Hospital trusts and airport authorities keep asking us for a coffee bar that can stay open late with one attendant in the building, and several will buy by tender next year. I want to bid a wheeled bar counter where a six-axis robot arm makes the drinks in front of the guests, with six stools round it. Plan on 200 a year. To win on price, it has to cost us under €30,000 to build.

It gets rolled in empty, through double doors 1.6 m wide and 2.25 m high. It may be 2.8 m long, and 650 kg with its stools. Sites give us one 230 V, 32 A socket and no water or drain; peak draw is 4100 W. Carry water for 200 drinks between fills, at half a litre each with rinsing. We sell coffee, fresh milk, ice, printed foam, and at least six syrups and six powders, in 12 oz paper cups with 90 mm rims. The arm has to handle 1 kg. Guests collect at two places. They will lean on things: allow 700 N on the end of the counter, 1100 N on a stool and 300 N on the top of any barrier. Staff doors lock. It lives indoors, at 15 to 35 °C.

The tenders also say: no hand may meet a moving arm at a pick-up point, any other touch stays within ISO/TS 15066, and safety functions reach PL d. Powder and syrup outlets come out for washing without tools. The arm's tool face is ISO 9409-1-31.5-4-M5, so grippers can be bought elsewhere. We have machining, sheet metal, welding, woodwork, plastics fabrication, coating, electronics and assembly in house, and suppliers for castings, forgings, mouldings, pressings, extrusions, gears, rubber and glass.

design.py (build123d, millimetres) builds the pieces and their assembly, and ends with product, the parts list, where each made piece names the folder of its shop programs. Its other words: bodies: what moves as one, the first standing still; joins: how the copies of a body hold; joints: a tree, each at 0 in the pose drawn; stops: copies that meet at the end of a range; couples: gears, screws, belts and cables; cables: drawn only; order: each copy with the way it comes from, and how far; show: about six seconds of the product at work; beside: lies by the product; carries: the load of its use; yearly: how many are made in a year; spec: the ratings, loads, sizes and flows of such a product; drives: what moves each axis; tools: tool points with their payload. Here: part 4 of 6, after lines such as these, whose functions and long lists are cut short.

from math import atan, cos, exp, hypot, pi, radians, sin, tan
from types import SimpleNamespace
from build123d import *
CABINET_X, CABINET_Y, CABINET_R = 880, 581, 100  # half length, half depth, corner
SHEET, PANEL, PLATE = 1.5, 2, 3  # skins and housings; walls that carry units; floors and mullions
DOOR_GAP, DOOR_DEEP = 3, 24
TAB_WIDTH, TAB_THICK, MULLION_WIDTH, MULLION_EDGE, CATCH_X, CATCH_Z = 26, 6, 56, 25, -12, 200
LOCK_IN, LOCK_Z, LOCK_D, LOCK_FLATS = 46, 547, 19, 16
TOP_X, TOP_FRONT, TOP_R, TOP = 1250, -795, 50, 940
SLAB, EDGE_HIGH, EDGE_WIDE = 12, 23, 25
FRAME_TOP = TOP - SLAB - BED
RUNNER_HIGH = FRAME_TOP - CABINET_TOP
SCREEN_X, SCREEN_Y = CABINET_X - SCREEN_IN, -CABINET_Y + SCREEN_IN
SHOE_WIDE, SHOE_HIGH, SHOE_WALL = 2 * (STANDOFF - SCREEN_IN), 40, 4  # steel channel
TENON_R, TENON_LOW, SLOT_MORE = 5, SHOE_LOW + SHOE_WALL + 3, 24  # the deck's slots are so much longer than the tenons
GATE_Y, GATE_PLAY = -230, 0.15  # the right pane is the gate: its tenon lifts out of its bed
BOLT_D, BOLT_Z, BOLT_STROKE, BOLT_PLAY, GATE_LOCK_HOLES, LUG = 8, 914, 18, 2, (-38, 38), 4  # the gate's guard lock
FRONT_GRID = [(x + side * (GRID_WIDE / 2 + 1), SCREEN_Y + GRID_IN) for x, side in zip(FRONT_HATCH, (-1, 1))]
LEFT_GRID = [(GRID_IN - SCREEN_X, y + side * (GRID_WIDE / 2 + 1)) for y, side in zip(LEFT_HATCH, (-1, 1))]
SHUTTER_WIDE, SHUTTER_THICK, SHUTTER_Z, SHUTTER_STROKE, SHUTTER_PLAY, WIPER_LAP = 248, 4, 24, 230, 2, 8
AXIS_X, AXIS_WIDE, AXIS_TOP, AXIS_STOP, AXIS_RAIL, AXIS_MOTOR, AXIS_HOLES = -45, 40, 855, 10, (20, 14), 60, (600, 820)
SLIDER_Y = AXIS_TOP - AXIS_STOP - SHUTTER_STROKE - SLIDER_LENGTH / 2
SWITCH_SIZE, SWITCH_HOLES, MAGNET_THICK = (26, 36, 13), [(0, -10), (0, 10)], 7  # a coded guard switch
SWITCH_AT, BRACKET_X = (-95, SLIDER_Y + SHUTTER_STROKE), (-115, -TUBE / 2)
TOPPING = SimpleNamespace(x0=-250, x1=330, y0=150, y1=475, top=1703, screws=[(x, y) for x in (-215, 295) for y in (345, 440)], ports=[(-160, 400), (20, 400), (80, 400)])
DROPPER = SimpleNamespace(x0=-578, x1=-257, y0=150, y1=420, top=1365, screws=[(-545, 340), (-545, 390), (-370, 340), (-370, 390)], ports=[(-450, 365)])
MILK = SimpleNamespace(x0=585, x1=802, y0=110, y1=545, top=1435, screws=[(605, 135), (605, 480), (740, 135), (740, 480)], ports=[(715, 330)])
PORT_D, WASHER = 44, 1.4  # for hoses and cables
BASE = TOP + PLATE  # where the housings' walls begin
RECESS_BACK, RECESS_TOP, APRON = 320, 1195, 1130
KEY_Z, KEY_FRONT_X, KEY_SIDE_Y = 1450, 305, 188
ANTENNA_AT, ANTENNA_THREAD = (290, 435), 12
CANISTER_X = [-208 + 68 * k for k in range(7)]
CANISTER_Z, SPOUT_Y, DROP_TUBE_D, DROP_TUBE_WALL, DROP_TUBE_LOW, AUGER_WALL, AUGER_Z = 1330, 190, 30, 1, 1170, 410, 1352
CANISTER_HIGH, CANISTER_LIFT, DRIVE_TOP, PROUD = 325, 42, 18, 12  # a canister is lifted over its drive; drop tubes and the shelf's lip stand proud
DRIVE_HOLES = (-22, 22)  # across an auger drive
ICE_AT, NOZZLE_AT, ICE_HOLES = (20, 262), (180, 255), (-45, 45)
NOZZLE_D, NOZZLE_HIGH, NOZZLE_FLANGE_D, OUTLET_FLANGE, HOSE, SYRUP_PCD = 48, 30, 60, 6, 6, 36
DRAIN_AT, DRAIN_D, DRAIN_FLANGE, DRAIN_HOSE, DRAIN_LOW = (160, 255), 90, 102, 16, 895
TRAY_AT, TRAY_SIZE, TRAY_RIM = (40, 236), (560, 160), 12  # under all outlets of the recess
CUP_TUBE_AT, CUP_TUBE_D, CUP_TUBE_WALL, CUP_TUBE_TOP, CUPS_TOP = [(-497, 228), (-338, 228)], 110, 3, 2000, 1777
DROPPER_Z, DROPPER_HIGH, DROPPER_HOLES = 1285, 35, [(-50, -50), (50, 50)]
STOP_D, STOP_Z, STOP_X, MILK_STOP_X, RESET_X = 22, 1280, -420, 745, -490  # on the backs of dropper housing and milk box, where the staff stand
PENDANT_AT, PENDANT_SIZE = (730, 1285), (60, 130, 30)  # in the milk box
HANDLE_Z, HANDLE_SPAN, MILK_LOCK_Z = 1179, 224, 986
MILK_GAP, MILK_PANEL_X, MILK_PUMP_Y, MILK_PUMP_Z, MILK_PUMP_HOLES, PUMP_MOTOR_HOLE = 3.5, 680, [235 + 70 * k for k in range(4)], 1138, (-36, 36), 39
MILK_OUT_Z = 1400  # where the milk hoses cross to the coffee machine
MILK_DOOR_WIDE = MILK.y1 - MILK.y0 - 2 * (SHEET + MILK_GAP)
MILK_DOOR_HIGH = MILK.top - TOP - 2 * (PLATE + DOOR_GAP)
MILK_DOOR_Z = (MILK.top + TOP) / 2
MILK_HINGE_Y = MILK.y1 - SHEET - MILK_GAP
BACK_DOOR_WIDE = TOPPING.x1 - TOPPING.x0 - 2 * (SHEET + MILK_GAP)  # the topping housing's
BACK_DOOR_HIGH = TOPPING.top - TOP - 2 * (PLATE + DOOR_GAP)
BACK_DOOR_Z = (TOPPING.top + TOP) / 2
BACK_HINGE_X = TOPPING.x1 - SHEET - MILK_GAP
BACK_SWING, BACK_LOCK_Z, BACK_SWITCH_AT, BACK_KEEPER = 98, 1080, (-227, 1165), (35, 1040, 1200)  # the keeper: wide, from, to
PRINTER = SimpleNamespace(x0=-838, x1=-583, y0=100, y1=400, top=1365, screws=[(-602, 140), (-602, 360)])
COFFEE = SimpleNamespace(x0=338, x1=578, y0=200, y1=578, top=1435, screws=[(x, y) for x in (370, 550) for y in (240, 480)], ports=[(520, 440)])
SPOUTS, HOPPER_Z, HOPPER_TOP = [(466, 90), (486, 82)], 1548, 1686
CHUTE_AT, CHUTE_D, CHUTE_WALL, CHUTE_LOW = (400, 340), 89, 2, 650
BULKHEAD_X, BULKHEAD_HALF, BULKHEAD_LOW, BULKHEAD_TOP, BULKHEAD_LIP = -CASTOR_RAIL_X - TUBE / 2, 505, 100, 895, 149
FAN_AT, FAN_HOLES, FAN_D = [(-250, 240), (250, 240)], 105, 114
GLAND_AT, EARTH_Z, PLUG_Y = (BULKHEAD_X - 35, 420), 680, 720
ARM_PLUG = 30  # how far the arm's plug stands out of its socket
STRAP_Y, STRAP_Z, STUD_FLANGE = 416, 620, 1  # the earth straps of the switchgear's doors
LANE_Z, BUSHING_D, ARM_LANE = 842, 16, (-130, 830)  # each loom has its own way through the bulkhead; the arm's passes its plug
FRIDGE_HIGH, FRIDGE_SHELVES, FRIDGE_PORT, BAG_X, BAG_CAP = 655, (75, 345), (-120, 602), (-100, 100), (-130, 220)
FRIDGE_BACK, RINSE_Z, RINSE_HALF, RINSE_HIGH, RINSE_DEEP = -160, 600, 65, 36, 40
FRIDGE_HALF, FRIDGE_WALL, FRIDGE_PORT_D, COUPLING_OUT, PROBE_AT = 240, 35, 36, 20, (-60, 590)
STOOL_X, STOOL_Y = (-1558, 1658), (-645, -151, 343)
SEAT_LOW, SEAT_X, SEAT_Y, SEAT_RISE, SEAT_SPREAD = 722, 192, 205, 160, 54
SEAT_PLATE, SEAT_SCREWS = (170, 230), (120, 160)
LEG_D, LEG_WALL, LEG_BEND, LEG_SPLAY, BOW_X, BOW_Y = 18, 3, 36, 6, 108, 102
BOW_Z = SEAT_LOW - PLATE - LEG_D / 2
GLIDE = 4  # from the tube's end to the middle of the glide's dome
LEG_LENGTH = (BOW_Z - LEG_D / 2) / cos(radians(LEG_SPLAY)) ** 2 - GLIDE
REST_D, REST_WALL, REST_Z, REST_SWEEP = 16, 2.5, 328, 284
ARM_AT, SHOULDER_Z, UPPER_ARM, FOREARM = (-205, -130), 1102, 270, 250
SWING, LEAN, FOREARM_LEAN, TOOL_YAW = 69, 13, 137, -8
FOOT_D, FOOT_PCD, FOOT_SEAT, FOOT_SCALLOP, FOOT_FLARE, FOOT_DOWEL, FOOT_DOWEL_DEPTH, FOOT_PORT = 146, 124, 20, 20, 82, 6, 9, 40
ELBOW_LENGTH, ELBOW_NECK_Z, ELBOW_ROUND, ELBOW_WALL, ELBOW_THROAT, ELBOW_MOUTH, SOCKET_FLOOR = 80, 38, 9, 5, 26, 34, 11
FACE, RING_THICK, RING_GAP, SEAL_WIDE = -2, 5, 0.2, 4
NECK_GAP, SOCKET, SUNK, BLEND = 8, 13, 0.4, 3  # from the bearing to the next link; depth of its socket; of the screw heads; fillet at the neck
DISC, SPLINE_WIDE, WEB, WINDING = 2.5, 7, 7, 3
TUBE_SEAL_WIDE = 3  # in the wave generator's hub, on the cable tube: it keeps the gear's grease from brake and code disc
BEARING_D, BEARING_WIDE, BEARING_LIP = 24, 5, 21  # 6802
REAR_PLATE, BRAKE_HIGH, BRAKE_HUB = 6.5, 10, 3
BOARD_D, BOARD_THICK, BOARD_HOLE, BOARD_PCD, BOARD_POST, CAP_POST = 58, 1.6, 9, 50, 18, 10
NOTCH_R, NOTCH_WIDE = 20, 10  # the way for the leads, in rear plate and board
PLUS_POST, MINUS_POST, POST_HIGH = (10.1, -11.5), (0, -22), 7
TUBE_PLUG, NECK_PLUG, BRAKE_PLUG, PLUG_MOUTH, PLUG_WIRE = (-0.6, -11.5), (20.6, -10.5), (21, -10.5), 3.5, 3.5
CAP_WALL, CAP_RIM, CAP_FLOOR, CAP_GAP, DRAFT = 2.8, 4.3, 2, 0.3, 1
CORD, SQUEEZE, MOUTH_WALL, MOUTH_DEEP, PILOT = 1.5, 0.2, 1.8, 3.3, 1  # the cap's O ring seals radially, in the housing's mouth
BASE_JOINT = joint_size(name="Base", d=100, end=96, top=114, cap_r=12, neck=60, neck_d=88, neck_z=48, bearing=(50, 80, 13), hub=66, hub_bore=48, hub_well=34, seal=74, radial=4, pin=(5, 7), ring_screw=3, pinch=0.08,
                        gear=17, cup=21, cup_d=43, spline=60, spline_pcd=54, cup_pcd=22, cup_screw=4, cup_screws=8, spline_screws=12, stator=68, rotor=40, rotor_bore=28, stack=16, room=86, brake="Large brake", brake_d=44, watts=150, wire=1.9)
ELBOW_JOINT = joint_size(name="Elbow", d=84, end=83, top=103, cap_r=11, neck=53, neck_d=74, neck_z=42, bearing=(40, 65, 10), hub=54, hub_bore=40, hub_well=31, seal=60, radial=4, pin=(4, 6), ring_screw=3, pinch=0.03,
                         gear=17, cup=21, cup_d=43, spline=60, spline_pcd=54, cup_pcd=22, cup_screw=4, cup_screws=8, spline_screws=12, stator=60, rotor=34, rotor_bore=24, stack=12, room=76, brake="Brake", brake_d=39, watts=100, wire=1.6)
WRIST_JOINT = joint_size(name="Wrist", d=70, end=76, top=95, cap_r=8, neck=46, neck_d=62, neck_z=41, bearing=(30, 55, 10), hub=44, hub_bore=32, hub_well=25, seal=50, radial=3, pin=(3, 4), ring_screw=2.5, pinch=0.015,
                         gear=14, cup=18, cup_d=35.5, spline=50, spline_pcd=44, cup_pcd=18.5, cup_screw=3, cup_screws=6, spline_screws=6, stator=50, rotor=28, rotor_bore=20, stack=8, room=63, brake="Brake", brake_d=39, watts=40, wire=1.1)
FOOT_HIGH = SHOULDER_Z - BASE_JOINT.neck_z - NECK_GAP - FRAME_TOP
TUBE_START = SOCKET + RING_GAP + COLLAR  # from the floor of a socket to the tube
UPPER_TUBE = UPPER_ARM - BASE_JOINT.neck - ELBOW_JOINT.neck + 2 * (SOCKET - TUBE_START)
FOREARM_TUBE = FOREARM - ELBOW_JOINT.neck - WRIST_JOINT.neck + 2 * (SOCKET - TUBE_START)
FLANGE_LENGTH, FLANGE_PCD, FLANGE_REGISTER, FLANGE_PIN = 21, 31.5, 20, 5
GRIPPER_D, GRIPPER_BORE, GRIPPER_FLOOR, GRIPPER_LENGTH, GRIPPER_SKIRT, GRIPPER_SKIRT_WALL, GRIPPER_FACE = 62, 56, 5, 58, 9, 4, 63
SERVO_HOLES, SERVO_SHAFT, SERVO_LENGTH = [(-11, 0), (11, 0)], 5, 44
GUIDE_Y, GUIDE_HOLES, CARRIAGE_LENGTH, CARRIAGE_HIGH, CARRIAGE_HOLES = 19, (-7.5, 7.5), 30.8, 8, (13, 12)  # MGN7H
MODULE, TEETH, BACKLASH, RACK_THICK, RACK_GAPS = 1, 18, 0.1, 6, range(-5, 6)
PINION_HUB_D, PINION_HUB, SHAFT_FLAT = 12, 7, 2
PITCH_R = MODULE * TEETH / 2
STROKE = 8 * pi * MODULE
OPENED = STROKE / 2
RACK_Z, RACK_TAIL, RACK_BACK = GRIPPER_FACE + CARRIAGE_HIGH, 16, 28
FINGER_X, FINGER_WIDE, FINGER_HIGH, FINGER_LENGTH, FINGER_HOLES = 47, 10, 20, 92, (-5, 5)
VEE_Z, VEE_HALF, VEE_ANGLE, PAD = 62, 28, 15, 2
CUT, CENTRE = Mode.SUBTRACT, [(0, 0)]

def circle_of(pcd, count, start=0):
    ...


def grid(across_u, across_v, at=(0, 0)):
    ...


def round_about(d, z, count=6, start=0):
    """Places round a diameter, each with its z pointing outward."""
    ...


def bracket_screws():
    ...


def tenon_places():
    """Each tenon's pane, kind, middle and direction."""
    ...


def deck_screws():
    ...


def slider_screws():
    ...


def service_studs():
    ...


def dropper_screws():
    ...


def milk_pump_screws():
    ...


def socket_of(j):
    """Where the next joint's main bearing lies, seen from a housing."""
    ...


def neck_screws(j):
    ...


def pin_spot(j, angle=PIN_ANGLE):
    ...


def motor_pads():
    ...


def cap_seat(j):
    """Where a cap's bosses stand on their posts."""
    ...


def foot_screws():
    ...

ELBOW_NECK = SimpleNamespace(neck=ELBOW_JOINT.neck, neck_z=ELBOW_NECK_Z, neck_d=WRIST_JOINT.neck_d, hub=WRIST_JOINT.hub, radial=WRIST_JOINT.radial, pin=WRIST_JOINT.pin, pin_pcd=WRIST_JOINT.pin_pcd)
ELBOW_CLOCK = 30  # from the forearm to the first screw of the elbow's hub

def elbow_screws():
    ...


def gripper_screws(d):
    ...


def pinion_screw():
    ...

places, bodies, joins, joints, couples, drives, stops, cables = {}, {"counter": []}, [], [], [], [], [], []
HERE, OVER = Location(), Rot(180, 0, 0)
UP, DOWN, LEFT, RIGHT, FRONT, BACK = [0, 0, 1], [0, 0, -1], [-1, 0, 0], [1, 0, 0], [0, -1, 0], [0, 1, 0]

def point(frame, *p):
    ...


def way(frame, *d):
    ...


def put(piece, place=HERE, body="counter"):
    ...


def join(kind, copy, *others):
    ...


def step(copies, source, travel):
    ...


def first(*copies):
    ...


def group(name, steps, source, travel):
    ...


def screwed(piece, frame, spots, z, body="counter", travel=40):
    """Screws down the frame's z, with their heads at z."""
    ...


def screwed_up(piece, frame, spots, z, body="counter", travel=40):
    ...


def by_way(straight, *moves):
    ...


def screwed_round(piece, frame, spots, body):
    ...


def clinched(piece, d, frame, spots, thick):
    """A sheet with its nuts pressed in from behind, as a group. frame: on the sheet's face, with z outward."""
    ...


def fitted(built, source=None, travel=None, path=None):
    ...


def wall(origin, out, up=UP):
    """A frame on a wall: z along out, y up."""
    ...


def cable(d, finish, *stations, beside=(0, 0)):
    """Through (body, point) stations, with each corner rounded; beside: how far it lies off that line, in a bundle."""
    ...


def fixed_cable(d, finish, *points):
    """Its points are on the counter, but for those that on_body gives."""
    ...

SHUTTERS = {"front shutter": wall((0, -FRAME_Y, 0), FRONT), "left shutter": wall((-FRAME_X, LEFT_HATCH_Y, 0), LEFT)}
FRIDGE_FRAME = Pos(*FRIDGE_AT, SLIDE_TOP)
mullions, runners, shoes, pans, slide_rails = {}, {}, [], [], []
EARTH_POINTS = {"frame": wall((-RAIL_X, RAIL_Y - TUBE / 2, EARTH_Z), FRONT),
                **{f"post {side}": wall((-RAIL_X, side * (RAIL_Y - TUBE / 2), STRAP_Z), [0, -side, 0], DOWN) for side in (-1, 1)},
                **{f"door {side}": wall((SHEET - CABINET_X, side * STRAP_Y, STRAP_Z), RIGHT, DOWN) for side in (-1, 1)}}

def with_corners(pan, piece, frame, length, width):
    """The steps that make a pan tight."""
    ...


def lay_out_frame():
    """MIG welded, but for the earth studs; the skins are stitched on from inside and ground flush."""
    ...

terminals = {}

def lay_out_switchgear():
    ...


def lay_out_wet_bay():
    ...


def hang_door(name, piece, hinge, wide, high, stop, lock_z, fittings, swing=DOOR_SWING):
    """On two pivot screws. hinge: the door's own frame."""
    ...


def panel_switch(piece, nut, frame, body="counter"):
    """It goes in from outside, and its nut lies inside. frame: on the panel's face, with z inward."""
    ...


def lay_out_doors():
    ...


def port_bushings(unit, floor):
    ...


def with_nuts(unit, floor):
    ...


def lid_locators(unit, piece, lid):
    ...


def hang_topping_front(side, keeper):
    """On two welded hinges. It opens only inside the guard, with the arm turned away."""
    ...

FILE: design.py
def lay_out_topping_housing():
    """Welded and coated first; most of the rest goes in through the back, and comes out there for washing and filling."""
    u, floor = TOPPING, put("Topping floor")
    left, right = (join("weld", put(piece, Pos(x, 0)), floor) for piece, x in (("Topping side", u.x0), ("Topping key side", u.x1 - SHEET)))
    ceiling, shelf = join("weld", put("Topping liner"), left, right, floor), join("weld", put("Canister shelf"), left, right)
    front_keeper, back_keeper, roof = join("weld", put("Front keeper"), right), join("weld", put("Back keeper"), left), join("weld", put("Topping roof"), left, right)
    studs = [wall((x, RECESS_BACK, z), BACK) for x, z in service_studs()]
    steps = [*with_nuts(u, floor), step([left, right], UP, 30), *group("topping liner", [first(ceiling), step([join("weld", put("Cover stud", at), ceiling) for at in studs], BACK, 20)], FRONT, 200),
             step(shelf, FRONT, 300), step(front_keeper, FRONT, 30), step(back_keeper, BACK, 40), step(roof, UP, 30), *hang_topping_front(left, front_keeper)]
    frame = Pos(*ICE_AT, RECESS_TOP)
    steps += [{"put": [put("Ice outlet", frame)], "path": [[0, 0, 26], [0, 280, 0]]}, by_way(screwed_up("Screw M4x8, thread lock", frame, [(x, 0) for x in ICE_HOLES], -PANEL), [0, 0, -100], [0, -180, 0]),
              {"put": [join("rests", put("Nozzle", Pos(*NOZZLE_AT, RECESS_TOP)), ceiling)], "path": [[0, 0, NOZZLE_HIGH + 1], [0, 280, 0]]}]
    sleeves = [join("snap", put("Tube sleeve", Pos(x, SPOUT_Y, RECESS_TOP - PANEL) * OVER), ceiling) for x in CANISTER_X]
    tubes = [join("press", put("Drop tube", Pos(x, SPOUT_Y, DROP_TUBE_LOW)), sleeve) for x, sleeve in zip(CANISTER_X, sleeves)]
    frame = Pos(*TRAY_AT, BASE)
    tray = join("rests", put("Recess tray", frame), floor)
    built = with_corners(tray, "Tray corner", frame, *TRAY_SIZE) + [step(join("weld", put("Drain cup", Pos(*DRAIN_AT, BASE)), tray), DOWN, 20)]
    steps += [port_bushings(u, floor), step(sleeves, DOWN, 80), *fitted({"group": "recess tray", "steps": built}, path=[[0, 0, 50], [0, -200, 0]])]
    for x in CANISTER_X:
        frame = wall((x, AUGER_WALL, AUGER_Z), BACK)
        steps += [step(put("Auger drive", frame), BACK, 100), by_way(screwed_up("Screw M4x8, thread lock", frame, [(dx, 0) for dx in DRIVE_HOLES], -PANEL), [0, -40, 0], [0, 0, 60], [0, 160, 0])]
    switch = wall((BACK_SWITCH_AT[0], u.y1 - DOOR_DEEP, BACK_SWITCH_AT[1]), BACK)
    key, nut = panel_switch("Key switch", "Lock nut", wall((u.x1, KEY_SIDE_Y, KEY_Z), LEFT))
    steps += [key, by_way(nut, [-20, 0, 0], [0, 330, 0]), step(put("Guard switch", switch), BACK, 40), by_way(screwed_up("Screw M5x12", switch, SWITCH_HOLES, -PLATE), [0, -40, 0], [60, 0, 0], [0, 120, 0]),
              step(put("Antenna", Pos(*ANTENNA_AT, u.top)), UP, 30), step(put("Antenna nut", Pos(*ANTENNA_AT, u.top - PLATE) * OVER), DOWN, 30),
              step(put("Service cover"), BACK, 170), step([put("Knurled nut", at * Pos(0, 0, SHEET)) for at in studs], BACK, 170), {"put": tubes, "path": [[0, 0, 205], [0, 320, 0]]},
              {"put": [join("rests", put("Canister", Pos(x, SPOUT_Y, CANISTER_Z)), shelf) for x in CANISTER_X], "path": [[0, 0, CANISTER_LIFT], [0, 330, 0]]}]
    magnet = lambda door: [step(join("glue", put("Guard magnet", switch * Pos(0, 0, DOOR_DEEP - SHEET - MAGNET_THICK), "topping door"), door), FRONT, 40)]
    hinge = Pos(BACK_HINGE_X, u.y1, BACK_DOOR_Z) * Rot(0, 0, 180)
    return steps + hang_door("topping door", "Topping door", hinge, BACK_DOOR_WIDE, BACK_DOOR_HIGH, back_keeper, BACK_LOCK_Z - BACK_DOOR_Z, magnet, BACK_SWING)


def lay_out_dropper_housing():
    floor = put("Dropper floor")
    shell = join("weld", put("Dropper shell"), floor)
    shelf = join("weld", put("Dropper liner"), shell, floor)
    steps = [*with_nuts(DROPPER, floor), step(shell, UP, 30), *fitted(clinched(shelf, 4, Pos(0, 0, DROPPER_Z), dropper_screws(), PANEL), FRONT, 200),
             step(join("weld", put("Dropper front"), shell), FRONT, 30), port_bushings(DROPPER, floor)]
    droppers = [put("Cup dropper", Pos(*at, DROPPER_Z)) for at in CUP_TUBE_AT]
    steps += panel_switch("Stop button", "Stop button nut", wall((STOP_X, DROPPER.y1, STOP_Z), FRONT)) + panel_switch("Key switch", "Lock nut", wall((RESET_X, DROPPER.y1, STOP_Z), FRONT))
    steps += [step(droppers, UP, 100), screwed("Screw M4x8, thread lock", HERE, dropper_screws(), DROPPER_Z + PLATE)]
    lid = join("rests", put("Dropper lid"), shell)
    tubes = [join("rests", put("Cup tube", Pos(*at, DROPPER_Z + DROPPER_HIGH)), d) for at, d in zip(CUP_TUBE_AT, droppers)]
    cups = [join("rests", put("Cup stack", Pos(*at, DROPPER_Z + 26)), d) for at, d in zip(CUP_TUBE_AT, droppers)]
    return steps + [*group("dropper lid", [first(lid), lid_locators(DROPPER, "Dropper lid locator", lid)], UP, 30), step(tubes, UP, 80), step(cups, UP, 820)]


def lay_out_milk_box():
    floor = put("Milk box floor")
    shell = join("weld", put("Milk box shell"), floor)
    keeper, panel = join("weld", put("Milk box keeper"), shell, floor), join("weld", put("Milk pump panel"), shell)
    steps = [*with_nuts(MILK, floor), step(shell, UP, 30), *fitted(clinched(panel, 4, wall((MILK_PANEL_X, 0, 0), RIGHT), milk_pump_screws(), PANEL), UP, 480),
             step(keeper, UP, 520), step(join("weld", put("Milk box roof"), shell), UP, 30), port_bushings(MILK, floor),
             step([join("snap", put("Thin bushing", wall((MILK.x0 + SHEET, y, MILK_OUT_Z), RIGHT)), shell) for y in MILK_PUMP_Y], RIGHT, 240)]
    for y in MILK_PUMP_Y:
        frame = wall((MILK_PANEL_X, y, MILK_PUMP_Z), RIGHT)
        steps += [step(put("Milk pump", frame), RIGHT, 200), screwed("Screw M4x8, thread lock", frame, [(0, v) for v in MILK_PUMP_HOLES], PLATE)]
    pendant = join("magnet", put("Release pendant", wall((PENDANT_AT[0], MILK.y0 + SHEET, PENDANT_AT[1]), BACK)), shell)
    steps += [*panel_switch("Stop button", "Stop button nut", wall((MILK_STOP_X, MILK.y1, STOP_Z), FRONT)), {"put": [pendant], "path": [[0, 35, 0], [200, 0, 0]]}]
    hinge = Pos(MILK.x1, MILK_HINGE_Y, MILK_DOOR_Z) * Rot(0, 0, 90) * Rot(0, 180, 0)
    handle = hinge * Pos(MILK_DOOR_WIDE - LOCK_IN, 0, MILK_DOOR_Z - HANDLE_Z) * Rot(-90, 0, 0)
    fittings = lambda door: [step(join("glue", put("Window pane", hinge, "milk door"), door), LEFT, 40), step(put("Bar handle", handle, "milk door"), RIGHT, 20),
                             screwed("Screw M4x8, thread lock", handle, [(0, -HANDLE_SPAN / 2), (0, HANDLE_SPAN / 2)], SHEET, "milk door")]
    return steps + hang_door("milk door", "Milk box door", hinge, MILK_DOOR_WIDE, MILK_DOOR_HIGH, keeper, MILK_DOOR_Z - MILK_LOCK_Z, fittings)


def lay_out_top():
    long, end, short = ([join("glue", put(f"{piece} tape", Pos(0, 0, RUNNER_HIGH / 2) * place), runner) for place, runner in zip(places[piece], runners[piece])] for piece in runners)
    deck = join("glue", put("Deck"), *long, *end)
    middle, z = (CABINET_Y + TOP_FRONT) / 2, TOP - SLAB - EDGE_HIGH / 2
    leaves = [join("glue", put("Leaf", Pos(0, middle) * Rot(0, 0, turn)), deck, *long, short[k]) for turn, k in ((0, 3), (180, 0))]
    ledge = join("glue", put("Ledge"), deck, *leaves, *short[1:3])
    strips = [join("glue", put("Long edge strip", Pos(0, y, z)), *leaves, slab) for y, slab in ((TOP_FRONT + EDGE_WIDE / 2, ledge), (CABINET_Y - EDGE_WIDE / 2, deck))]
    strips += [join("glue", put("End edge strip", Pos(side * (TOP_X - EDGE_WIDE / 2), middle, z) * Rot(0, 0, 90)), leaf) for side, leaf in zip((1, -1), leaves)]
    corners = [join("glue", put("Edge corner", Pos(side * (TOP_X - TOP_R), y, z) * Rot(0, 0, turn)), leaves[side < 0]) for side, y, turn in
               ((1, CABINET_Y - TOP_R, 0), (-1, CABINET_Y - TOP_R, 90), (-1, TOP_FRONT + TOP_R, 180), (1, TOP_FRONT + TOP_R, 270))]
    wipers = [join("glue", put("Shutter wiper", frame * Pos(0, FRAME_TOP, SHUTTER_Z + SHUTTER_THICK / 2) * Rot(-90, 0, 0)), deck) for frame in SHUTTERS.values()]
    return [step(long + end + short, UP, 20), *group("deck", [first(deck), step([join("glue", put("Grounds chute", Pos(*CHUTE_AT, CHUTE_LOW)), deck), *wipers], DOWN, 40)], UP, 340),
            screwed("Button screw M5x20", HERE, deck_screws(), TOP), step(leaves, UP, 40), step(ledge, UP, 40), *[step(s, side, 60) for s, side in zip(strips, (FRONT, BACK, RIGHT, LEFT))], step(corners, DOWN, 40)]


def driven_slide(name, fixed, moving, at, axis, stroke, **ratings):
    """A bought unit, with a stop of its own at each end."""
    joints.append({"name": name, "type": "slide", "on": "counter", "moves": name, "at": at, "axis": axis, "range": [0, stroke]})
    stops.extend({"joint": name, "at": end, "between": [moving, fixed]} for end in (0, stroke))
    drives.append({"joint": name, "by": [fixed, moving], **ratings})
    return [fixed, moving]


def lay_out_shutters():
    """Each is pushed up through the deck on its axis, and screwed to its bracket from inside."""
    steps, (on_axis, on_switch) = [], bracket_screws()
    ways_out = (([[-250, 0, 0]], [0, 1250, 0], []), ([], [-140, 0, 0], [[40, 0, 0], [0, 150, 0]]))  # aside for the shutter, through the doors, and aside for its screws
    for (name, frame), (aside, away, round_bracket) in zip(SHUTTERS.items(), ways_out):
        axis = driven_slide(name, put("Shutter axis", frame * Pos(AXIS_X, 0)), put("Shutter slider", frame * Pos(AXIS_X, SLIDER_Y), name), point(frame, AXIS_X, SLIDER_Y, AXIS_RAIL[1] / 2), UP, SHUTTER_STROKE,
                            rated=30, peak=50, speed=200, brake=True)
        shutter = put("Shutter", frame * Pos(0, 0, SHUTTER_Z), name)
        magnet = join("glue", put("Guard magnet", frame * Pos(SWITCH_AT[0], SLIDER_Y, SHUTTER_Z - MAGNET_THICK), name), shutter)
        built = [first(*axis), step(shutter, way(frame, 0, 0, 1), 20), screwed("Button screw M4x10", frame, slider_screws(), SHUTTER_Z + SHUTTER_THICK, name), step(magnet, way(frame, 0, 0, -1), 30)]
        steps += [*fitted({"group": name, "steps": built}, path=[[0, 0, -85], *aside, away]), by_way(screwed_up("Screw M5x12", frame, on_axis, -TAB_THICK), *round_bracket, away),
                  {"put": [put("Guard switch", frame * Pos(*SWITCH_AT))], "path": [way(frame, -60, 0, 0), away]}, by_way(screwed_up("Screw M5x12", frame, on_switch, -TAB_THICK), *round_bracket, away)]
    return steps


def lay_out_stations():
    """Each is screwed down from inside the cabinet, through holes that let the top grow."""
    steps = group("topping housing", lay_out_topping_housing(), UP, 60) + group("dropper housing", lay_out_dropper_housing(), UP, 60) + group("milk box", lay_out_milk_box(), UP, 60)
    printer = [put(piece) for piece in ("Printer base", "Printer apron", "Printer column", "Printer head")]
    coffee = [put(piece) for piece in ("Coffee machine", "Coffee cheek", "Coffee screen", "Grinder deck", "Front hopper", "Rear hopper", "Drip tray", "Tray plinth", "Splash guard")]
    coffee += [put("Hopper knob", Pos(*at, HOPPER_TOP)) for at in ((462, 345), (500, 452))] + [put("Hopper stem", Pos(470, 400, HOPPER_TOP))]
    steps += [step(printer, UP, 460), {"put": coffee, "path": [[0, 0, 5], [0, -600, 0]]}]
    spots = [p for u in (TOPPING, DROPPER, MILK, COFFEE, PRINTER) for p in u.screws]
    return steps + [by_way(screwed_up(piece, HERE, spots, z), [0, 0, -320], [0, 520, 0]) for piece, z in (("Spring washer", TOP - SLAB), ("Screw M5x20", TOP - SLAB - WASHER))]


def lay_out_screens():
    """The panes are set true, and their beds poured. The left one is cemented to the front one, and silicone fills the deck's groove beside them."""
    along_y = Rot(0, 0, 90)
    front, gate = put("Front screen", Pos(0, SCREEN_Y)), put("Right screen", Pos(SCREEN_X, 0) * along_y, "gate")
    left = join("glue", put("Left screen", Pos(-SCREEN_X, 0) * along_y), front)
    beds = [join("glue", put(f"{kind} bed", Pos(*at) * Rot(0, 0, turn)), shoe, *[f"{pane}-1"] * (kind != "Gate")) for (pane, kind, at, turn), shoe in zip(tenon_places(), shoes)]
    steps = [step(front, UP, 60), step([left, gate], UP, 60), {"put": beds, "in_place": "poured"}]
    frame, under_leaf = wall((SCREEN_X + SHOE_WIDE / 2, GATE_Y, BOLT_Z), RIGHT), ([40, 0, 0], [0, 0, -60], [400, 0, 0])
    lock = driven_slide("gate bolt", put("Gate lock", frame), put("Gate bolt", frame, "gate bolt"), point(frame, 0, 0, 0), RIGHT, BOLT_STROKE, rated=20, peak=40, speed=60, brake=True)
    steps += [{"put": lock, "path": list(under_leaf)}, by_way(screwed("Screw M4x8, thread lock", frame, [(u, 0) for u in GATE_LOCK_HOLES], LUG), *under_leaf)]
    joints.append({"name": "gate", "type": "slide", "on": "counter", "moves": "gate", "at": [SCREEN_X, GATE_Y, BOLT_Z], "axis": UP, "range": [0, TOP - TENON_LOW + 5], "comes_out": True, "holds_by": "hand",
                   "after": {"gate bolt": BOLT_STROKE}})
    stops.append({"joint": "gate", "at": 0, "between": [gate, "Deck-1"]})
    grids = [join("glue", put("Light grid", Pos(*at, TOP) * turn), pane) for pane, spots, turn in ((front, FRONT_GRID, HERE), (left, LEFT_GRID, along_y.inverse())) for at in spots]
    return steps + [step(grids[:2], BACK, 20), step(grids[2:], RIGHT, 15)]


stools = []


def lay_out_stools():
    steps = []
    for x, turn in zip(STOOL_X, (180, 0)):
        for y in STOOL_Y:
            frame = Pos(x, y) * Rot(0, 0, turn)
            plate, glides = put("Seat plate", frame * Pos(0, 0, SEAT_LOW)), []
            tops = [frame * Pos(0, side * BOW_Y, BOW_Z) * Rot(side * LEG_SPLAY, 0, 0) for side in (-1, 1)]
            bows = [join("weld", put("Leg bow", top), plate) for top in tops]
            rest = join("weld", put("Footrest", frame * Pos(0, 0, REST_Z) * Rot(0, 0, 180 - REST_SWEEP / 2)), *bows)
            for top, bow in zip(tops, bows):
                for side in (-1, 1):
                    foot = top * Pos(side * BOW_X, 0) * Rot(0, -side * LEG_SPLAY, 0) * Pos(0, 0, -LEG_LENGTH - GLIDE)
                    glides.append(step(join("press", put("Glide", foot), bow), way(foot, 0, 0, -1), 30))
            top, number = frame * Pos(0, 0, SEAT_LOW), len(steps) // 2 + 1
            insert = put("Seat insert", top)
            bosses = [join("weld", put("Seat boss", top * Pos(*p)), insert) for p in grid(*SEAT_SCREWS)]
            seat = join("overmould", put("Stool seat", top), insert)
            moulded = group(f"seat {number}", [first(insert), step(bosses, DOWN, 20), {"put": [seat], "in_place": "poured"}], UP, 40)
            screws = screwed_up("Screw M6x12, thread lock", top, grid(*SEAT_SCREWS), -PLATE)
            stools.extend([*[g["put"][0] for g in glides], *bows, rest, plate, seat, insert, *bosses])
            steps += group(f"stool {number}", [first(plate), step(bows, DOWN, 30), step(rest, DOWN, 360), *glides, *moulded, screws], UP, 40)
    return steps


def dowelled(j, spigot, end, body):
    """The dowel in a spigot's end. end: on that face, with z into the spigot."""
    d, half = j.pin
    return step(join("press", put(f"Dowel {d}x{2 * half}", end * Pos(*pin_spot(j)[0], -half), body), spigot), way(end, 0, 0, -1), 15)


def build_joint(name, j, case, out, case_body, out_body, on, axis, limits, rated, peak):
    """One joint, built on the bench. case and out: the frames of its housing and of its hub."""
    size, gear, rotor_body = j.name, f"Size {j.gear}", f"{name} rotor"
    rear, front = way(case, 0, 0, 1), way(case, 0, 0, -1)
    at = lambda z, frame=case: frame * Pos(0, 0, z)
    housing, shaft = put(f"{size} housing", case, case_body), put(f"{size} rotor shaft", case, rotor_body)
    stator = join("glue", put(f"{size} stator", at(j.motor_z), case_body), housing)
    rotor = join("glue", put(f"{size} rotor", at(j.motor_z), rotor_body), shaft)
    plate = put(f"{size} rear plate", at(j.plate_z), case_body)
    bearings = [[join("press", put("Rotor bearing outer ring", at(z), case_body), seat), join("press", put("Rotor bearing inner ring", at(z), rotor_body), shaft)] for z, seat in ((j.web_z + WEB - BEARING_WIDE, housing), (j.plate_z, plate))]
    brake = [put(j.brake, at(j.plate_z + REAR_PLATE), case_body), join("press", put(f"{j.brake} disc", at(j.plate_z + REAR_PLATE), rotor_body), shaft)]
    steps = [first(housing), step(bearings[0], rear, 70), *group(f"{name} motor", [first(shaft), step([stator, rotor], rear, 60)], rear, 80)]
    steps += [step(bearings[1], rear, 50), step(plate, rear, 50), screwed("Screw M2.5x12", case, circle_of(j.plate_pcd, 4, 45), j.plate_z + REAR_PLATE, case_body),
              step(put("Brake spacer", at(j.plate_z), rotor_body), rear, 50), step(brake, rear, 50), screwed("Screw M2.5x16", case, circle_of(j.brake_pcd, 3, 60), j.plate_z + REAR_PLATE + BRAKE_HIGH, case_body)]

    wave = join("press", put(f"{gear} wave generator", at(j.web_z), rotor_body), shaft)
    cup = put(f"{gear} flexspline", at(j.cup_z, out), out_body)  # retaining compound on the gear's screwed faces, and on all the joint's screws, is not listed
    tube_seal = join("press", put("Tube seal", at(j.web_z - SPLINE_WIDE - TUBE_SEAL_WIDE), rotor_body), wave)
    steps += [*group(f"{name} gear", [first(put(f"{gear} circular spline", at(j.web_z), case_body), cup, wave), step(tube_seal, rear, 20)], front, 60),
              screwed_up("Screw M3x12", case, circle_of(j.spline_pcd, j.spline_screws), j.web_z - SPLINE_WIDE, case_body)]
    hub = put(f"{size} hub", out, out_body)
    tube = join("glue", put(f"{size} cable tube", out, out_body), hub)
    main = [put(f"{size} bearing outer ring", case, case_body), put(f"{size} bearing inner ring", out, out_body)]
    steps += group(f"{name} output", [first(hub), dowelled(j, hub, at(-NECK_GAP - SOCKET, out), out_body), step(main, rear, 30), step(tube, rear, 30), step(put(f"{size} clamp disc", at(j.bearing[2], out), out_body), rear, 100)], front, 110)
    ring = put(f"{size} front ring", case, case_body)
    seal = join("press", put(f"{size} lip seal", at(-2 - SEAL_WIDE), case_body), ring)
    steps += [screwed_up(f"Screw M{j.cup_screw}x16, class 12.9", out, circle_of(j.cup_pcd, j.cup_screws), j.hub_floor, out_body), *group(f"{name} front ring", [first(ring), step(seal, rear, 20)], front, 40),
              screwed_up(f"Screw M{j.ring_screw}x8" + ", thread lock" * (j.ring_screw == 3), case, circle_of(j.ring_pcd, 6, 30), FACE - RING_GAP - RING_THICK + 3, case_body)]

    posts = circle_of(BOARD_PCD, 3, 60)
    cap = put(f"{size} cap", case, case_body)
    steps += [step(join("glue", put("Motor encoder ring", at(j.plate_z), rotor_body), shaft), rear, 30), step(join("glue", put("Output encoder ring", at(j.plate_z, out), out_body), tube), rear, 30),
              screwed("Board post", case, posts, j.plate_z + REAR_PLATE, case_body), step(put("Driver board", at(j.board_z), case_body), rear, 30), screwed("Cap post", case, posts, j.board_z + BOARD_THICK, case_body)]
    close = [step(put(f"{size} O ring", at(j.end - (MOUTH_DEEP + PILOT) / 2), case_body), rear, 40), step(cap, rear, 40), screwed("Sealing screw M2.5x8", case, posts, cap_seat(j) + CAP_FLOOR, case_body)]

    centre, moves = point(case, 0, 0, 0), out_body if on == case_body else case_body
    joints.append({"name": name, "type": "hinge", "on": on, "moves": moves, "at": centre, "axis": axis, "range": limits})
    joints.append({"name": rotor_body, "type": "hinge", "on": case_body, "moves": rotor_body, "at": centre, "axis": axis})
    couples.append({"follows": rotor_body, "drive": name, "ratio": -100 if on == case_body else 100, "between": [wave, cup], "unit": True})
    drives.append({"joint": name, "by": [stator, rotor], "rated": rated, "peak": peak, "speed": 180, "brake": True})
    return {"j": j, "case": case, "body": case_body, "out": out_body, "steps": steps, "close": close}


def lay_out_gripper(tool):
    """tool: z forward from the flange's face."""
    forward, back = way(tool, 0, 0, 1), way(tool, 0, 0, -1)
    body = put("Gripper body", tool, "tool")
    steps = [*group("gripper body", [first(body), step(join("press", put("Dowel 5x10", tool * Pos(FLANGE_PCD / 2, 0, -GRIPPER_FLOOR), "tool"), body), back, 20)], forward, 20),
             screwed("Screw M5x12", tool, circle_of(FLANGE_PCD, 4, 45), GRIPPER_FLOOR, "tool")]
    servo = [put("Gripper servo", tool * Pos(0, 0, GRIPPER_LENGTH), "tool"), put("Gripper servo shaft", tool * Pos(0, 0, GRIPPER_LENGTH), "pinion")]
    head = [first(put("Gripper face", tool, "tool")), step(servo, back, 40), screwed("Screw M3x10", tool, SERVO_HOLES, GRIPPER_FACE, "tool")]
    pinion, grub = put("Pinion", tool * Pos(0, 0, RACK_Z), "pinion"), tool * Pos(0, 0, RACK_Z) * pinion_screw()
    head += [step(pinion, forward, 20), screwed("Set screw M3x4, thread lock", grub, CENTRE, SHAFT_FLAT + 4 - PINION_HUB_D / 2, "pinion")]
    joints.append({"name": "grip", "type": "hinge", "on": "tool", "moves": "pinion", "at": point(tool, 0, 0, 0), "axis": back, "range": [-round(STROKE / PITCH_R * 180 / pi), 0]})
    drives.append({"joint": "grip", "by": servo, "rated": 0.6, "peak": 1.2, "speed": 160, "brake": True})
    for name, side in (("left finger", tool), ("right finger", tool * Rot(0, 0, 180))):
        slide = side * Pos(OPENED, 0, RACK_Z)
        guide = [put("Guide rail", side * Pos(0, GUIDE_Y, GRIPPER_FACE), "tool"), put("Carriage", side * Pos(OPENED, GUIDE_Y, GRIPPER_FACE), name)]
        root, rack = slide * Pos(FINGER_X, 0, RACK_THICK), put("Finger rack", slide, name)
        finger = put("Finger", root, name)
        pads = [join("glue", put("Finger pad", root * Pos(1 - FINGER_WIDE / 2, 0, VEE_Z) * Rot(0, -k * VEE_ANGLE, 0) * Pos(0, 0, k * 15), name), finger) for k in (-1, 1)]
        head += [step(guide, forward, 30), screwed_up("Screw M3x8, thread lock", side, [(x, GUIDE_Y) for x in GUIDE_HOLES], GRIPPER_LENGTH, "tool"),
                 *group(name, [first(finger), step(pads, way(side, -1, 0, 0), 20), step(rack, back, 20), screwed_up("Screw M3x12", slide, [(FINGER_X, y) for y in FINGER_HOLES], 0, name)], forward, 30),
                 screwed("Screw M2x8", slide, grid(*CARRIAGE_HOLES, (0, GUIDE_Y)), RACK_THICK, name)]
        joints.append({"name": name, "type": "slide", "on": "tool", "moves": name, "at": point(side, OPENED, GUIDE_Y, GRIPPER_FACE), "axis": way(side, 1, 0, 0), "range": [-STROKE, 0]})
        couples.append({"follows": name, "drive": "grip", "ratio": PITCH_R * pi / 180, "between": [rack, pinion]})
    return steps + group("gripper head", head, forward, 50) + screwed_round("Countersunk screw M3x8, thread lock", tool, gripper_screws(GRIPPER_D), "tool")


FOOT_FRAME = Pos(*ARM_AT, FRAME_TOP)
BASE_OUT = FOOT_FRAME * Pos(0, 0, FOOT_HIGH + NECK_GAP)
BASE_CASE = BASE_OUT * Rot(0, 0, SWING)
SHOULDER_OUT = BASE_CASE * socket_of(BASE_JOINT)
SHOULDER_CASE = SHOULDER_OUT * Rot(0, 0, 90 + LEAN)
ELBOW_CASE = SHOULDER_CASE * Pos(UPPER_ARM, 0, BASE_JOINT.neck_z - ELBOW_JOINT.neck_z) * Rot(0, 0, 180)
ELBOW_FRAME = ELBOW_CASE * Rot(0, 0, FOREARM_LEAN - LEAN - 180) * Pos(0, 0, -NECK_GAP) * OVER
ELBOW_OUT = ELBOW_CASE * Rot(0, 0, FOREARM_LEAN - LEAN - 180 + ELBOW_CLOCK)
WRIST_1_CASE = ELBOW_FRAME * Pos(FOREARM, 0, ELBOW_NECK_Z - WRIST_JOINT.neck_z) * Rot(0, 0, 180)
WRIST_1_OUT = WRIST_1_CASE * Rot(0, 0, FOREARM_LEAN + 90)
WRIST_2_CASE = WRIST_1_OUT * socket_of(WRIST_JOINT).inverse()
WRIST_2_OUT = WRIST_2_CASE * Rot(0, 0, 180 + TOOL_YAW)
WRIST_3_CASE = WRIST_2_OUT * socket_of(WRIST_JOINT).inverse()
WRIST_3_OUT = WRIST_3_CASE * Rot(0, 0, 90)

FLANGE_FRAME = WRIST_3_OUT * Pos(0, 0, -NECK_GAP) * OVER
TOOL_FRAME = FLANGE_FRAME * Pos(0, 0, FLANGE_LENGTH)
arm_joints = []


def arm_tube(body, piece, length, near, far, socket):
    """A tube with its two ends, bonded in a jig that clocks their dowels. near, far: each end's piece and joint size; socket: the neck that it enters."""
    start = socket * Pos(0, 0, -NECK_GAP - SOCKET)
    tube = put(piece, start * Pos(0, 0, TUBE_START), body)
    steps = [first(tube)]
    for (name, j), face in ((near, start), (far, start * Pos(0, 0, length + 2 * TUBE_START) * Rot(0, 180, 0))):
        end = join("glue", put(name, face, body), tube)
        steps += [step(end, way(face, 0, 0, -1), 25), dowelled(j, end, face, body)]
    return group(piece.lower(), steps, way(start, 0, 0, 1), 30)


def lay_out_arm():
    """A joint's cap goes on once the next link is joined, and its leads are on the board."""
    big, mid, small, bend = BASE_JOINT, ELBOW_JOINT, WRIST_JOINT, FOREARM_LEAN - LEAN
    pitch, upper, fore, forward = way(SHOULDER_CASE, 0, 0, 1), way(SHOULDER_CASE, 1, 0, 0), way(ELBOW_FRAME, 1, 0, 0), way(TOOL_FRAME, 0, 0, 1)
    arm_joints.extend([
        build_joint("base", big, BASE_CASE, BASE_OUT, "shoulder link", "counter", "counter", UP, [-175, 175], 35, 70),
        build_joint("shoulder", big, SHOULDER_CASE, SHOULDER_OUT, "upper arm", "shoulder link", "shoulder link", pitch, [-130 - LEAN, 130 - LEAN], 35, 70),
        build_joint("elbow", mid, ELBOW_CASE, ELBOW_OUT, "upper arm", "forearm", "upper arm", pitch, [-150 - bend, 150 - bend], 22, 50),
        build_joint("wrist 1", small, WRIST_1_CASE, WRIST_1_OUT, "forearm", "wrist link 1", "forearm", pitch, [-175, 175], 7, 18),
        build_joint("wrist 2", small, WRIST_2_CASE, WRIST_2_OUT, "wrist link 1", "wrist link 2", "wrist link 1", UP, [-120 - TOOL_YAW, 120 - TOOL_YAW], 7, 18),
        build_joint("wrist 3", small, WRIST_3_CASE, WRIST_3_OUT, "wrist link 2", "tool", "wrist link 2", forward, [-360, 360], 6, 18)])
    j1, j2, j3, j4, j5, j6 = arm_joints
    round_neck = lambda joint, screw: screwed_round(screw, joint["case"], neck_screws(joint["j"]), joint["body"])
    long_screw, big_screw, small_screw = (f"Countersunk screw {size}, thread lock" for size in ("M4x25", "M4x20", "M3x16"))
    steps = j1["steps"] + group("shoulder joint", j2["steps"], pitch, 30) + round_neck(j1, big_screw) + j1["close"]
    steps += [*arm_tube("upper arm", "Upper arm tube", UPPER_TUBE, ("Shoulder tube end", big), ("Elbow tube end", mid), SHOULDER_CASE * socket_of(big)), *round_neck(j2, big_screw),
              *group("elbow joint", j3["steps"], upper, 30), *round_neck(j3, big_screw), *j2["close"]]
    steps += [step(put("Elbow", ELBOW_FRAME, "forearm"), way(ELBOW_FRAME, 0, 0, 1), 30), *screwed_round(long_screw, ELBOW_FRAME, elbow_screws(), "forearm"),
              *arm_tube("forearm", "Forearm tube", FOREARM_TUBE, *[("Forearm tube end", small)] * 2, ELBOW_FRAME * socket_of(ELBOW_NECK)), *screwed_round(small_screw, ELBOW_FRAME, neck_screws(ELBOW_NECK), "forearm")]
    steps += group("wrist 1 joint", j4["steps"], fore, 30) + round_neck(j4, small_screw) + j3["close"] + group("wrist 2 joint", j5["steps"], pitch, 30) + round_neck(j5, small_screw) + j4["close"]
    steps += group("wrist 3 joint", j6["steps"], DOWN, 30) + round_neck(j6, small_screw) + j5["close"]
    steps += [step(put("Tool flange", FLANGE_FRAME, "tool"), forward, 30), *screwed_round(small_screw, FLANGE_FRAME, round_about(small.neck_d, SOCKET / 2), "tool"), *lay_out_gripper(TOOL_FRAME), *j6["close"]]
    dowels = [join("press", put("Dowel 6x20", FOOT_FRAME * Pos(*p, -12)), "Arm plate-1") for p in circle_of(FOOT_PCD, 2)]
    return [step(dowels, UP, 40), step(put("Foot", FOOT_FRAME), UP, 40), screwed("Screw M8x35", FOOT_FRAME, circle_of(FOOT_PCD, 4, 45), FOOT_SEAT),
            *group("arm", steps, UP, 30), *screwed_round(long_screw, FOOT_FRAME, foot_screws(), "counter")]


def copies(piece, shape):
    return [place * shape for place in places[piece]]


order = lay_out_frame() + lay_out_top() + lay_out_stations() + lay_out_switchgear() + lay_out_shutters() + lay_out_wet_bay() + lay_out_doors() + lay_out_arm() + lay_out_screens() + lay_out_stools()


# Cables and hoses
# 230 V, 18 A at the peak: plug, 3 x 4 mm2 cord, gland, terminal block, 32 A earth leakage breaker, busbar; then 16 A for the coffee machine,
#   and 6 A each for ice maker, fridge, printer and the two supplies. Each of their cables has live, neutral and earth.
#   The frame has its own earth stud, and a strap earths each door of the switchgear.
# 24 V, 20 A, for the arm's motors: arm supply, two contactors in series, 16 A electronic fuse with soft start, terminal block, brake chopper, socket.
#   The controller shares 10 A out among the motors, to keep the bar under 4100 W; the fuse would let 16 A pass, and 30 A for a second. Plus and minus (1.5 mm2, 18 A) and a
#   five-core lead (CAN pair, logic, and two cores for the brakes) run from the plug through the foot and the hollow joints, from board
#   to board, and end at the gripper's servo, which has its driver inside. Each length is made up on the bench: its ring lugs and
#   its 7.5 x 4 plug pass the 9 mm ways one after the other. The bus's two 120 ohm terminators lie in the controller and in the servo.
#   Each board drives its joint's motor (three phases, soldered; in the largest 7.5 A, and 15 A for a second) and brake (two wires), and
#   reads the motor's code disc and the output's magnet ring under it. A joint's zero is taught on the bench, in a jig that takes its dowels;
#   the board stores the turn that wrist 3 stands on, and the brake keeps it there.
# 24 V, 1 A, for the arm's logic: control supply, logic fuse, socket. It is never switched, so that processors and encoders keep their count.
# 24 V, 2 A, for the arm's brakes: a safe output of the safety relay, socket. Without it every brake closes, whatever the motors feed back,
#   and each board's timer shuts its bridge off; a suppressor diode lets the coil's current die within milliseconds.
# 24 V, 10 A, for the rest: control supply to safety relay, computer, router, both modules and both fans. The relay module feeds the pumps,
#   valves, augers, droppers and ice outlet (a few at a time). The controller drives both shutters, and reads the cup sensors, the levels of
#   buffer tank, ice bin and barrel, the leak sensors of both pans, the milk probe and the service key on the topping housing.
#   A full barrel stops the sale; a wet pan stops it too, and both water pumps, whose valves then shut. Milk over 5 C for half an hour,
#   or a silent probe, locks all milk drinks out until staff clear it with the service key; the router reports each by its antenna.
# The safety relay takes two channels each from both stop buttons, the guard switches of both shutters and of the topping door, and the gate's
#   lock. It gives motors and brakes power only while all are shut, and watches the contactors' mirror contacts. A stop is reset with the key
#   on the dropper housing's back, outside the guard. The gate's bolt and a shutter open only after the arm has stopped and its brakes have closed.
#   The arm sets a cup down behind a shut shutter, and parks; then that shutter sinks. It rises, with 50 N at most, once the cup is gone
#   and the hatch's light grid is clear, and the arm goes on at once. The grids guard nothing but the shutters.
#   To free a trapped arm, staff take the pendant from the locked milk box to the gate, and hold the arm. Its enabling key feeds the brakes' line
#   with the contactors open; only the joint on its selector opens its brake, and that one's windings are shorted, so that it can but creep.
# Water: tanks, valves and pump, buffer tank; from there to the coffee machine's own pump, the rinse valves, the dosing pump for the nozzle,
#   and the feed pump, which gives the ice maker 2 bar. Each syrup has its pump and its hose to the nozzle.
# Milk: bag, rinse valve in the fridge, pump, and across to the coffee machine, which heats and froths it. After each drink the valve changes to water
#   and then to air, which push the rest out, so that no milk stands outside the fridge; each night it draws cleaner.
# Waste: the recess tray, the coffee machine's drip tray, the ice bin and the ice maker drain to the barrel, and the grounds fall down the chute.

LEADS, EARTH, HOSES, BAY_X = "black rubber", "#8fb31d plastic", "#e4e8e4 plastic", BULKHEAD_X - 110


def arm_bus(line):
    """line gives the stations of plus (0), minus (1) and the signal lead (2)."""
    for k, (finish, beside) in enumerate(zip(("red plastic", "black plastic", "#7a4fa8 plastic"), circle_of(2.5, 3))):
        cable(2.2 if k == 2 else 2, finish, *line(k), beside=beside)


def stations(joint, *points):
    return [(joint["body"], point(joint["case"], *p)) for p in points]


def bus_end(j, k, plug):
    """A lug on its post, or a plug's mouth."""
    top = j.board_z + BOARD_THICK
    return [(*PLUS_POST, top + POST_HIGH), (*MINUS_POST, top + POST_HIGH), (plug[0], plug[1] + PLUG_MOUTH, top + PLUG_WIRE)][k]


def through_hub(joint, k):
    """From inside a joint's hub, up its cable tube, to its board."""
    end = bus_end(joint["j"], k, TUBE_PLUG)
    return [(joint["out"], point(joint["case"], 0, 0, -4)), *stations(joint, (0, 0, end[2]), end)]


def through_neck(joint, k):
    """From a joint's board, past the brake, out through its neck."""
    j = joint["j"]
    start, x, z = bus_end(j, k, NECK_PLUG), j.room / 2 - 4.5, j.plate_z - 1
    return stations(joint, start, *[(5, -3.5, start[2])] * (k == 1), (x, 0, start[2]), (x, 0, z), (j.neck - SOCKET + 4, 0, z))


def lay_out_arm_cables():
    base, shoulder, elbow, wrist_1, wrist_2, wrist_3 = arm_joints
    start, (lane, lane_z) = Vector(terminals["Arm socket-1"](1)) + (0, 0, ARM_PLUG), ARM_LANE
    inward = lambda joint: stations(joint, (joint["j"].neck + 12, 0, joint["j"].neck_z))
    lead = [("counter", p) for p in (start, start + (0, 0, 50), (BAY_X, start.Y, start.Z + 50), (BAY_X, lane, lane_z), (*ARM_AT, lane_z))]
    arm_bus(lambda k: lead + through_hub(base, k))
    arm_bus(lambda k: through_neck(base, k) + through_hub(shoulder, k))
    arm_bus(lambda k: through_neck(shoulder, k) + inward(shoulder) + inward(elbow) + through_neck(elbow, k)[::-1])
    arm_bus(lambda k: through_hub(elbow, k)[::-1] + [("forearm", point(ELBOW_FRAME, 0, 0, ELBOW_NECK_Z))] + inward(wrist_1) + through_neck(wrist_1, k)[::-1])
    arm_bus(lambda k: through_neck(wrist_2, k) + through_hub(wrist_1, k))
    arm_bus(lambda k: through_neck(wrist_3, k) + through_hub(wrist_2, k))
    arm_bus(lambda k: [("tool", point(TOOL_FRAME, 0, 0, GRIPPER_LENGTH - SERVO_LENGTH))] + through_hub(wrist_3, k))
    for joint in arm_joints:
        j, x = joint["j"], NOTCH_R + 6.5
        top, coil, brake, under = j.board_z + BOARD_THICK, j.stator / 2 - 3.5, j.plate_z + REAR_PLATE + BRAKE_HIGH / 2, j.board_z - PLUG_WIRE
        for finish, beside, pad in zip(("red plastic", "yellow plastic", "#2a5db0 plastic"), circle_of(1.18 * j.wire, 3), motor_pads()):
            y = NOTCH_WIDE / 2 - 1.6 * j.wire
            cable(j.wire, finish, *stations(joint, (coil, 0, j.plate_z - 1), (coil, 0, j.plate_z + 1), (x, y, j.plate_z + 12), (x, y, top + 10.5), (pad[0] + 4, 12, top + 10.5), (*pad, top + 10.5), (*pad, top)), beside=beside)
        for finish, beside in zip(("red plastic", "black plastic"), circle_of(0.9, 2)):
            cable(0.8, finish, *stations(joint, (j.brake_d / 2 - 0.3, -3.2, brake), (x, -3.2, brake), (x, -3.2, under), (BRAKE_PLUG[0], BRAKE_PLUG[1] + PLUG_MOUTH, under)), beside=beside)


def bundle(d, finish, starts, shared, ends):
    """Leads or hoses that run side by side between their own ends."""
    count = len(ends)
    for (a, b), start, end in zip(circle_of(1.05 * d / sin(pi / count) if count > 1 else 0, count, 10), starts, ends):
        fixed_cable(d, finish, *start, *[Vector(p) + (a, b, a) for p in shared], *end)


def out_of(unit, side, aside=0, rise=32):
    """A terminal on the top (1) or bottom (-1) of a unit on a rail, and the straight run from it."""
    at = Vector(terminals[unit](side, aside))
    return [at, at + (0, 0, side * rise)]


def round_front(run):
    return [*run, Vector(BAY_X - 30, run[-1].Y, run[-1].Z)]


def loom(d, unit, aside, lane, shared, ends):
    """From the top of a unit through its bushing in the bulkhead."""
    bundle(d, LEADS, [out_of(unit, 1, aside + (d + 1) * k) for k in range(len(ends))], [(BAY_X, lane, LANE_Z), *shared], ends)


def safety(aside):
    return round_front(out_of("Safety relay-1", 1, aside))


def into_fridge(dy, dz, end=RINSE_HALF):
    """Through the fridge's coupling, to the side of the rinse valves."""
    return [point(FRIDGE_FRAME, x, FRIDGE_PORT[0] + dy, FRIDGE_PORT[1] + dz) for x in (FRIDGE_HALF + 2 * COUPLING_OUT, end)]


def lay_out_switchgear_wires():
    wire = lambda a, b, d=3, finish="#6b4226 plastic": fixed_cable(d, finish, *a, *b[::-1])
    block, supply, relay, fuse, socket, host = "Terminal block-1", "Control supply-1", "Safety relay-1", "Arm fuse-1", "Arm socket-1", "Host computer-1"
    controller, x = "Input output module-1", BULKHEAD_X - PANEL
    wire([(GLAND_AT[0], PLUG_Y, 35), (*GLAND_AT, 35), (*GLAND_AT, 190), (x - 50, 150, 330)], out_of(block, -1, rise=120), 12, LEADS)
    lug = lambda name, run: [point(EARTH_POINTS[name], 0, y, STUD_FLANGE + 2.7) for y in (19, 19 + run)]
    wire(round_front(out_of(block, 1, 35, 50)), lug("frame", 80), 4, EARTH)
    for side, door in ((1, "left door"), (-1, "left lock door")):
        cable(4, EARTH, *[(door, p) for p in lug(f"door {side}", 110)], *[("counter", p) for p in lug(f"post {side}", 110)[::-1]])
    wire(out_of(block, 1, -35), out_of("Earth leakage breaker-1", 1), 8)
    for breaker, unit in (("Small breaker-4", "Arm supply-1"), ("Small breaker-5", supply)):
        wire(round_front(out_of(breaker, 1)), round_front(out_of(unit, -1)), 5)
    for a, b in ((out_of("Arm supply-1", 1), out_of("Contactor-1", -1)), (out_of("Contactor-1", 1), out_of("Contactor-2", 1)), (out_of("Contactor-2", -1), out_of(fuse, 1)),
                 (round_front(out_of(fuse, -1)), round_front(out_of(block, 1, -15))), (round_front(out_of(block, 1, 15)), round_front(out_of(socket, -1, -8, 60)))):
        wire(a, b, 5, "red plastic")
    for a, b in ((out_of(block, -1, -30), out_of("Brake chopper-1", 1)), (round_front(out_of(controller, -1, 70)), round_front(out_of(socket, -1, 0, 48))),
                 *[(round_front(out_of(f"Contactor-{k}", -1, 12)), round_front(out_of(relay, -1, 8 * k))) for k in (1, 2)], (out_of(supply, 1, 17), out_of("Contactor-1", -1, -12)),
                 (out_of("Contactor-1", 1, 14, 20), out_of("Contactor-2", 1, -14, 20)), (round_front(out_of("Contactor-2", 1, 12)), round_front(out_of(relay, -1, -8))), (out_of(relay, 1, -30), out_of(controller, -1, 30)),
                 (out_of(controller, -1, 60), out_of("Pump relay module-1", -1, -50)), (out_of(host, 1, 15), out_of(controller, -1)), (out_of(host, -1), out_of("Router-1", -1))):
        wire(a, b, finish="#2a5db0 plastic")
    for k, end in enumerate((out_of(relay, 1, -25, 70), out_of(controller, -1, -60), out_of("Pump relay module-1", -1), out_of(host, 1, -15), out_of("Router-1", 1, -8, 55))):
        wire(out_of(supply, 1, 6 * k - 12, 40 + 6 * k), end, finish="red plastic")
    for a, b in ((out_of(supply, 1, 24), out_of("Logic fuse-1", 1)), (round_front(out_of("Logic fuse-1", -1)), round_front(out_of(socket, -1, 8, 36))), (out_of(relay, -1, 26), out_of(socket, -1, -13, 52))):
        wire(a, b, finish="red plastic")
    for k, (y, z) in enumerate(FAN_AT):
        for n, finish in enumerate(("red plastic", "black plastic")):
            wire(out_of(supply, -1, 8 + 6 * k + 2.5 * n), [(x - 12 - 2.5 * n, y, z + 60), (x - 12 - 2.5 * n, y, z + 90)], 2, finish)
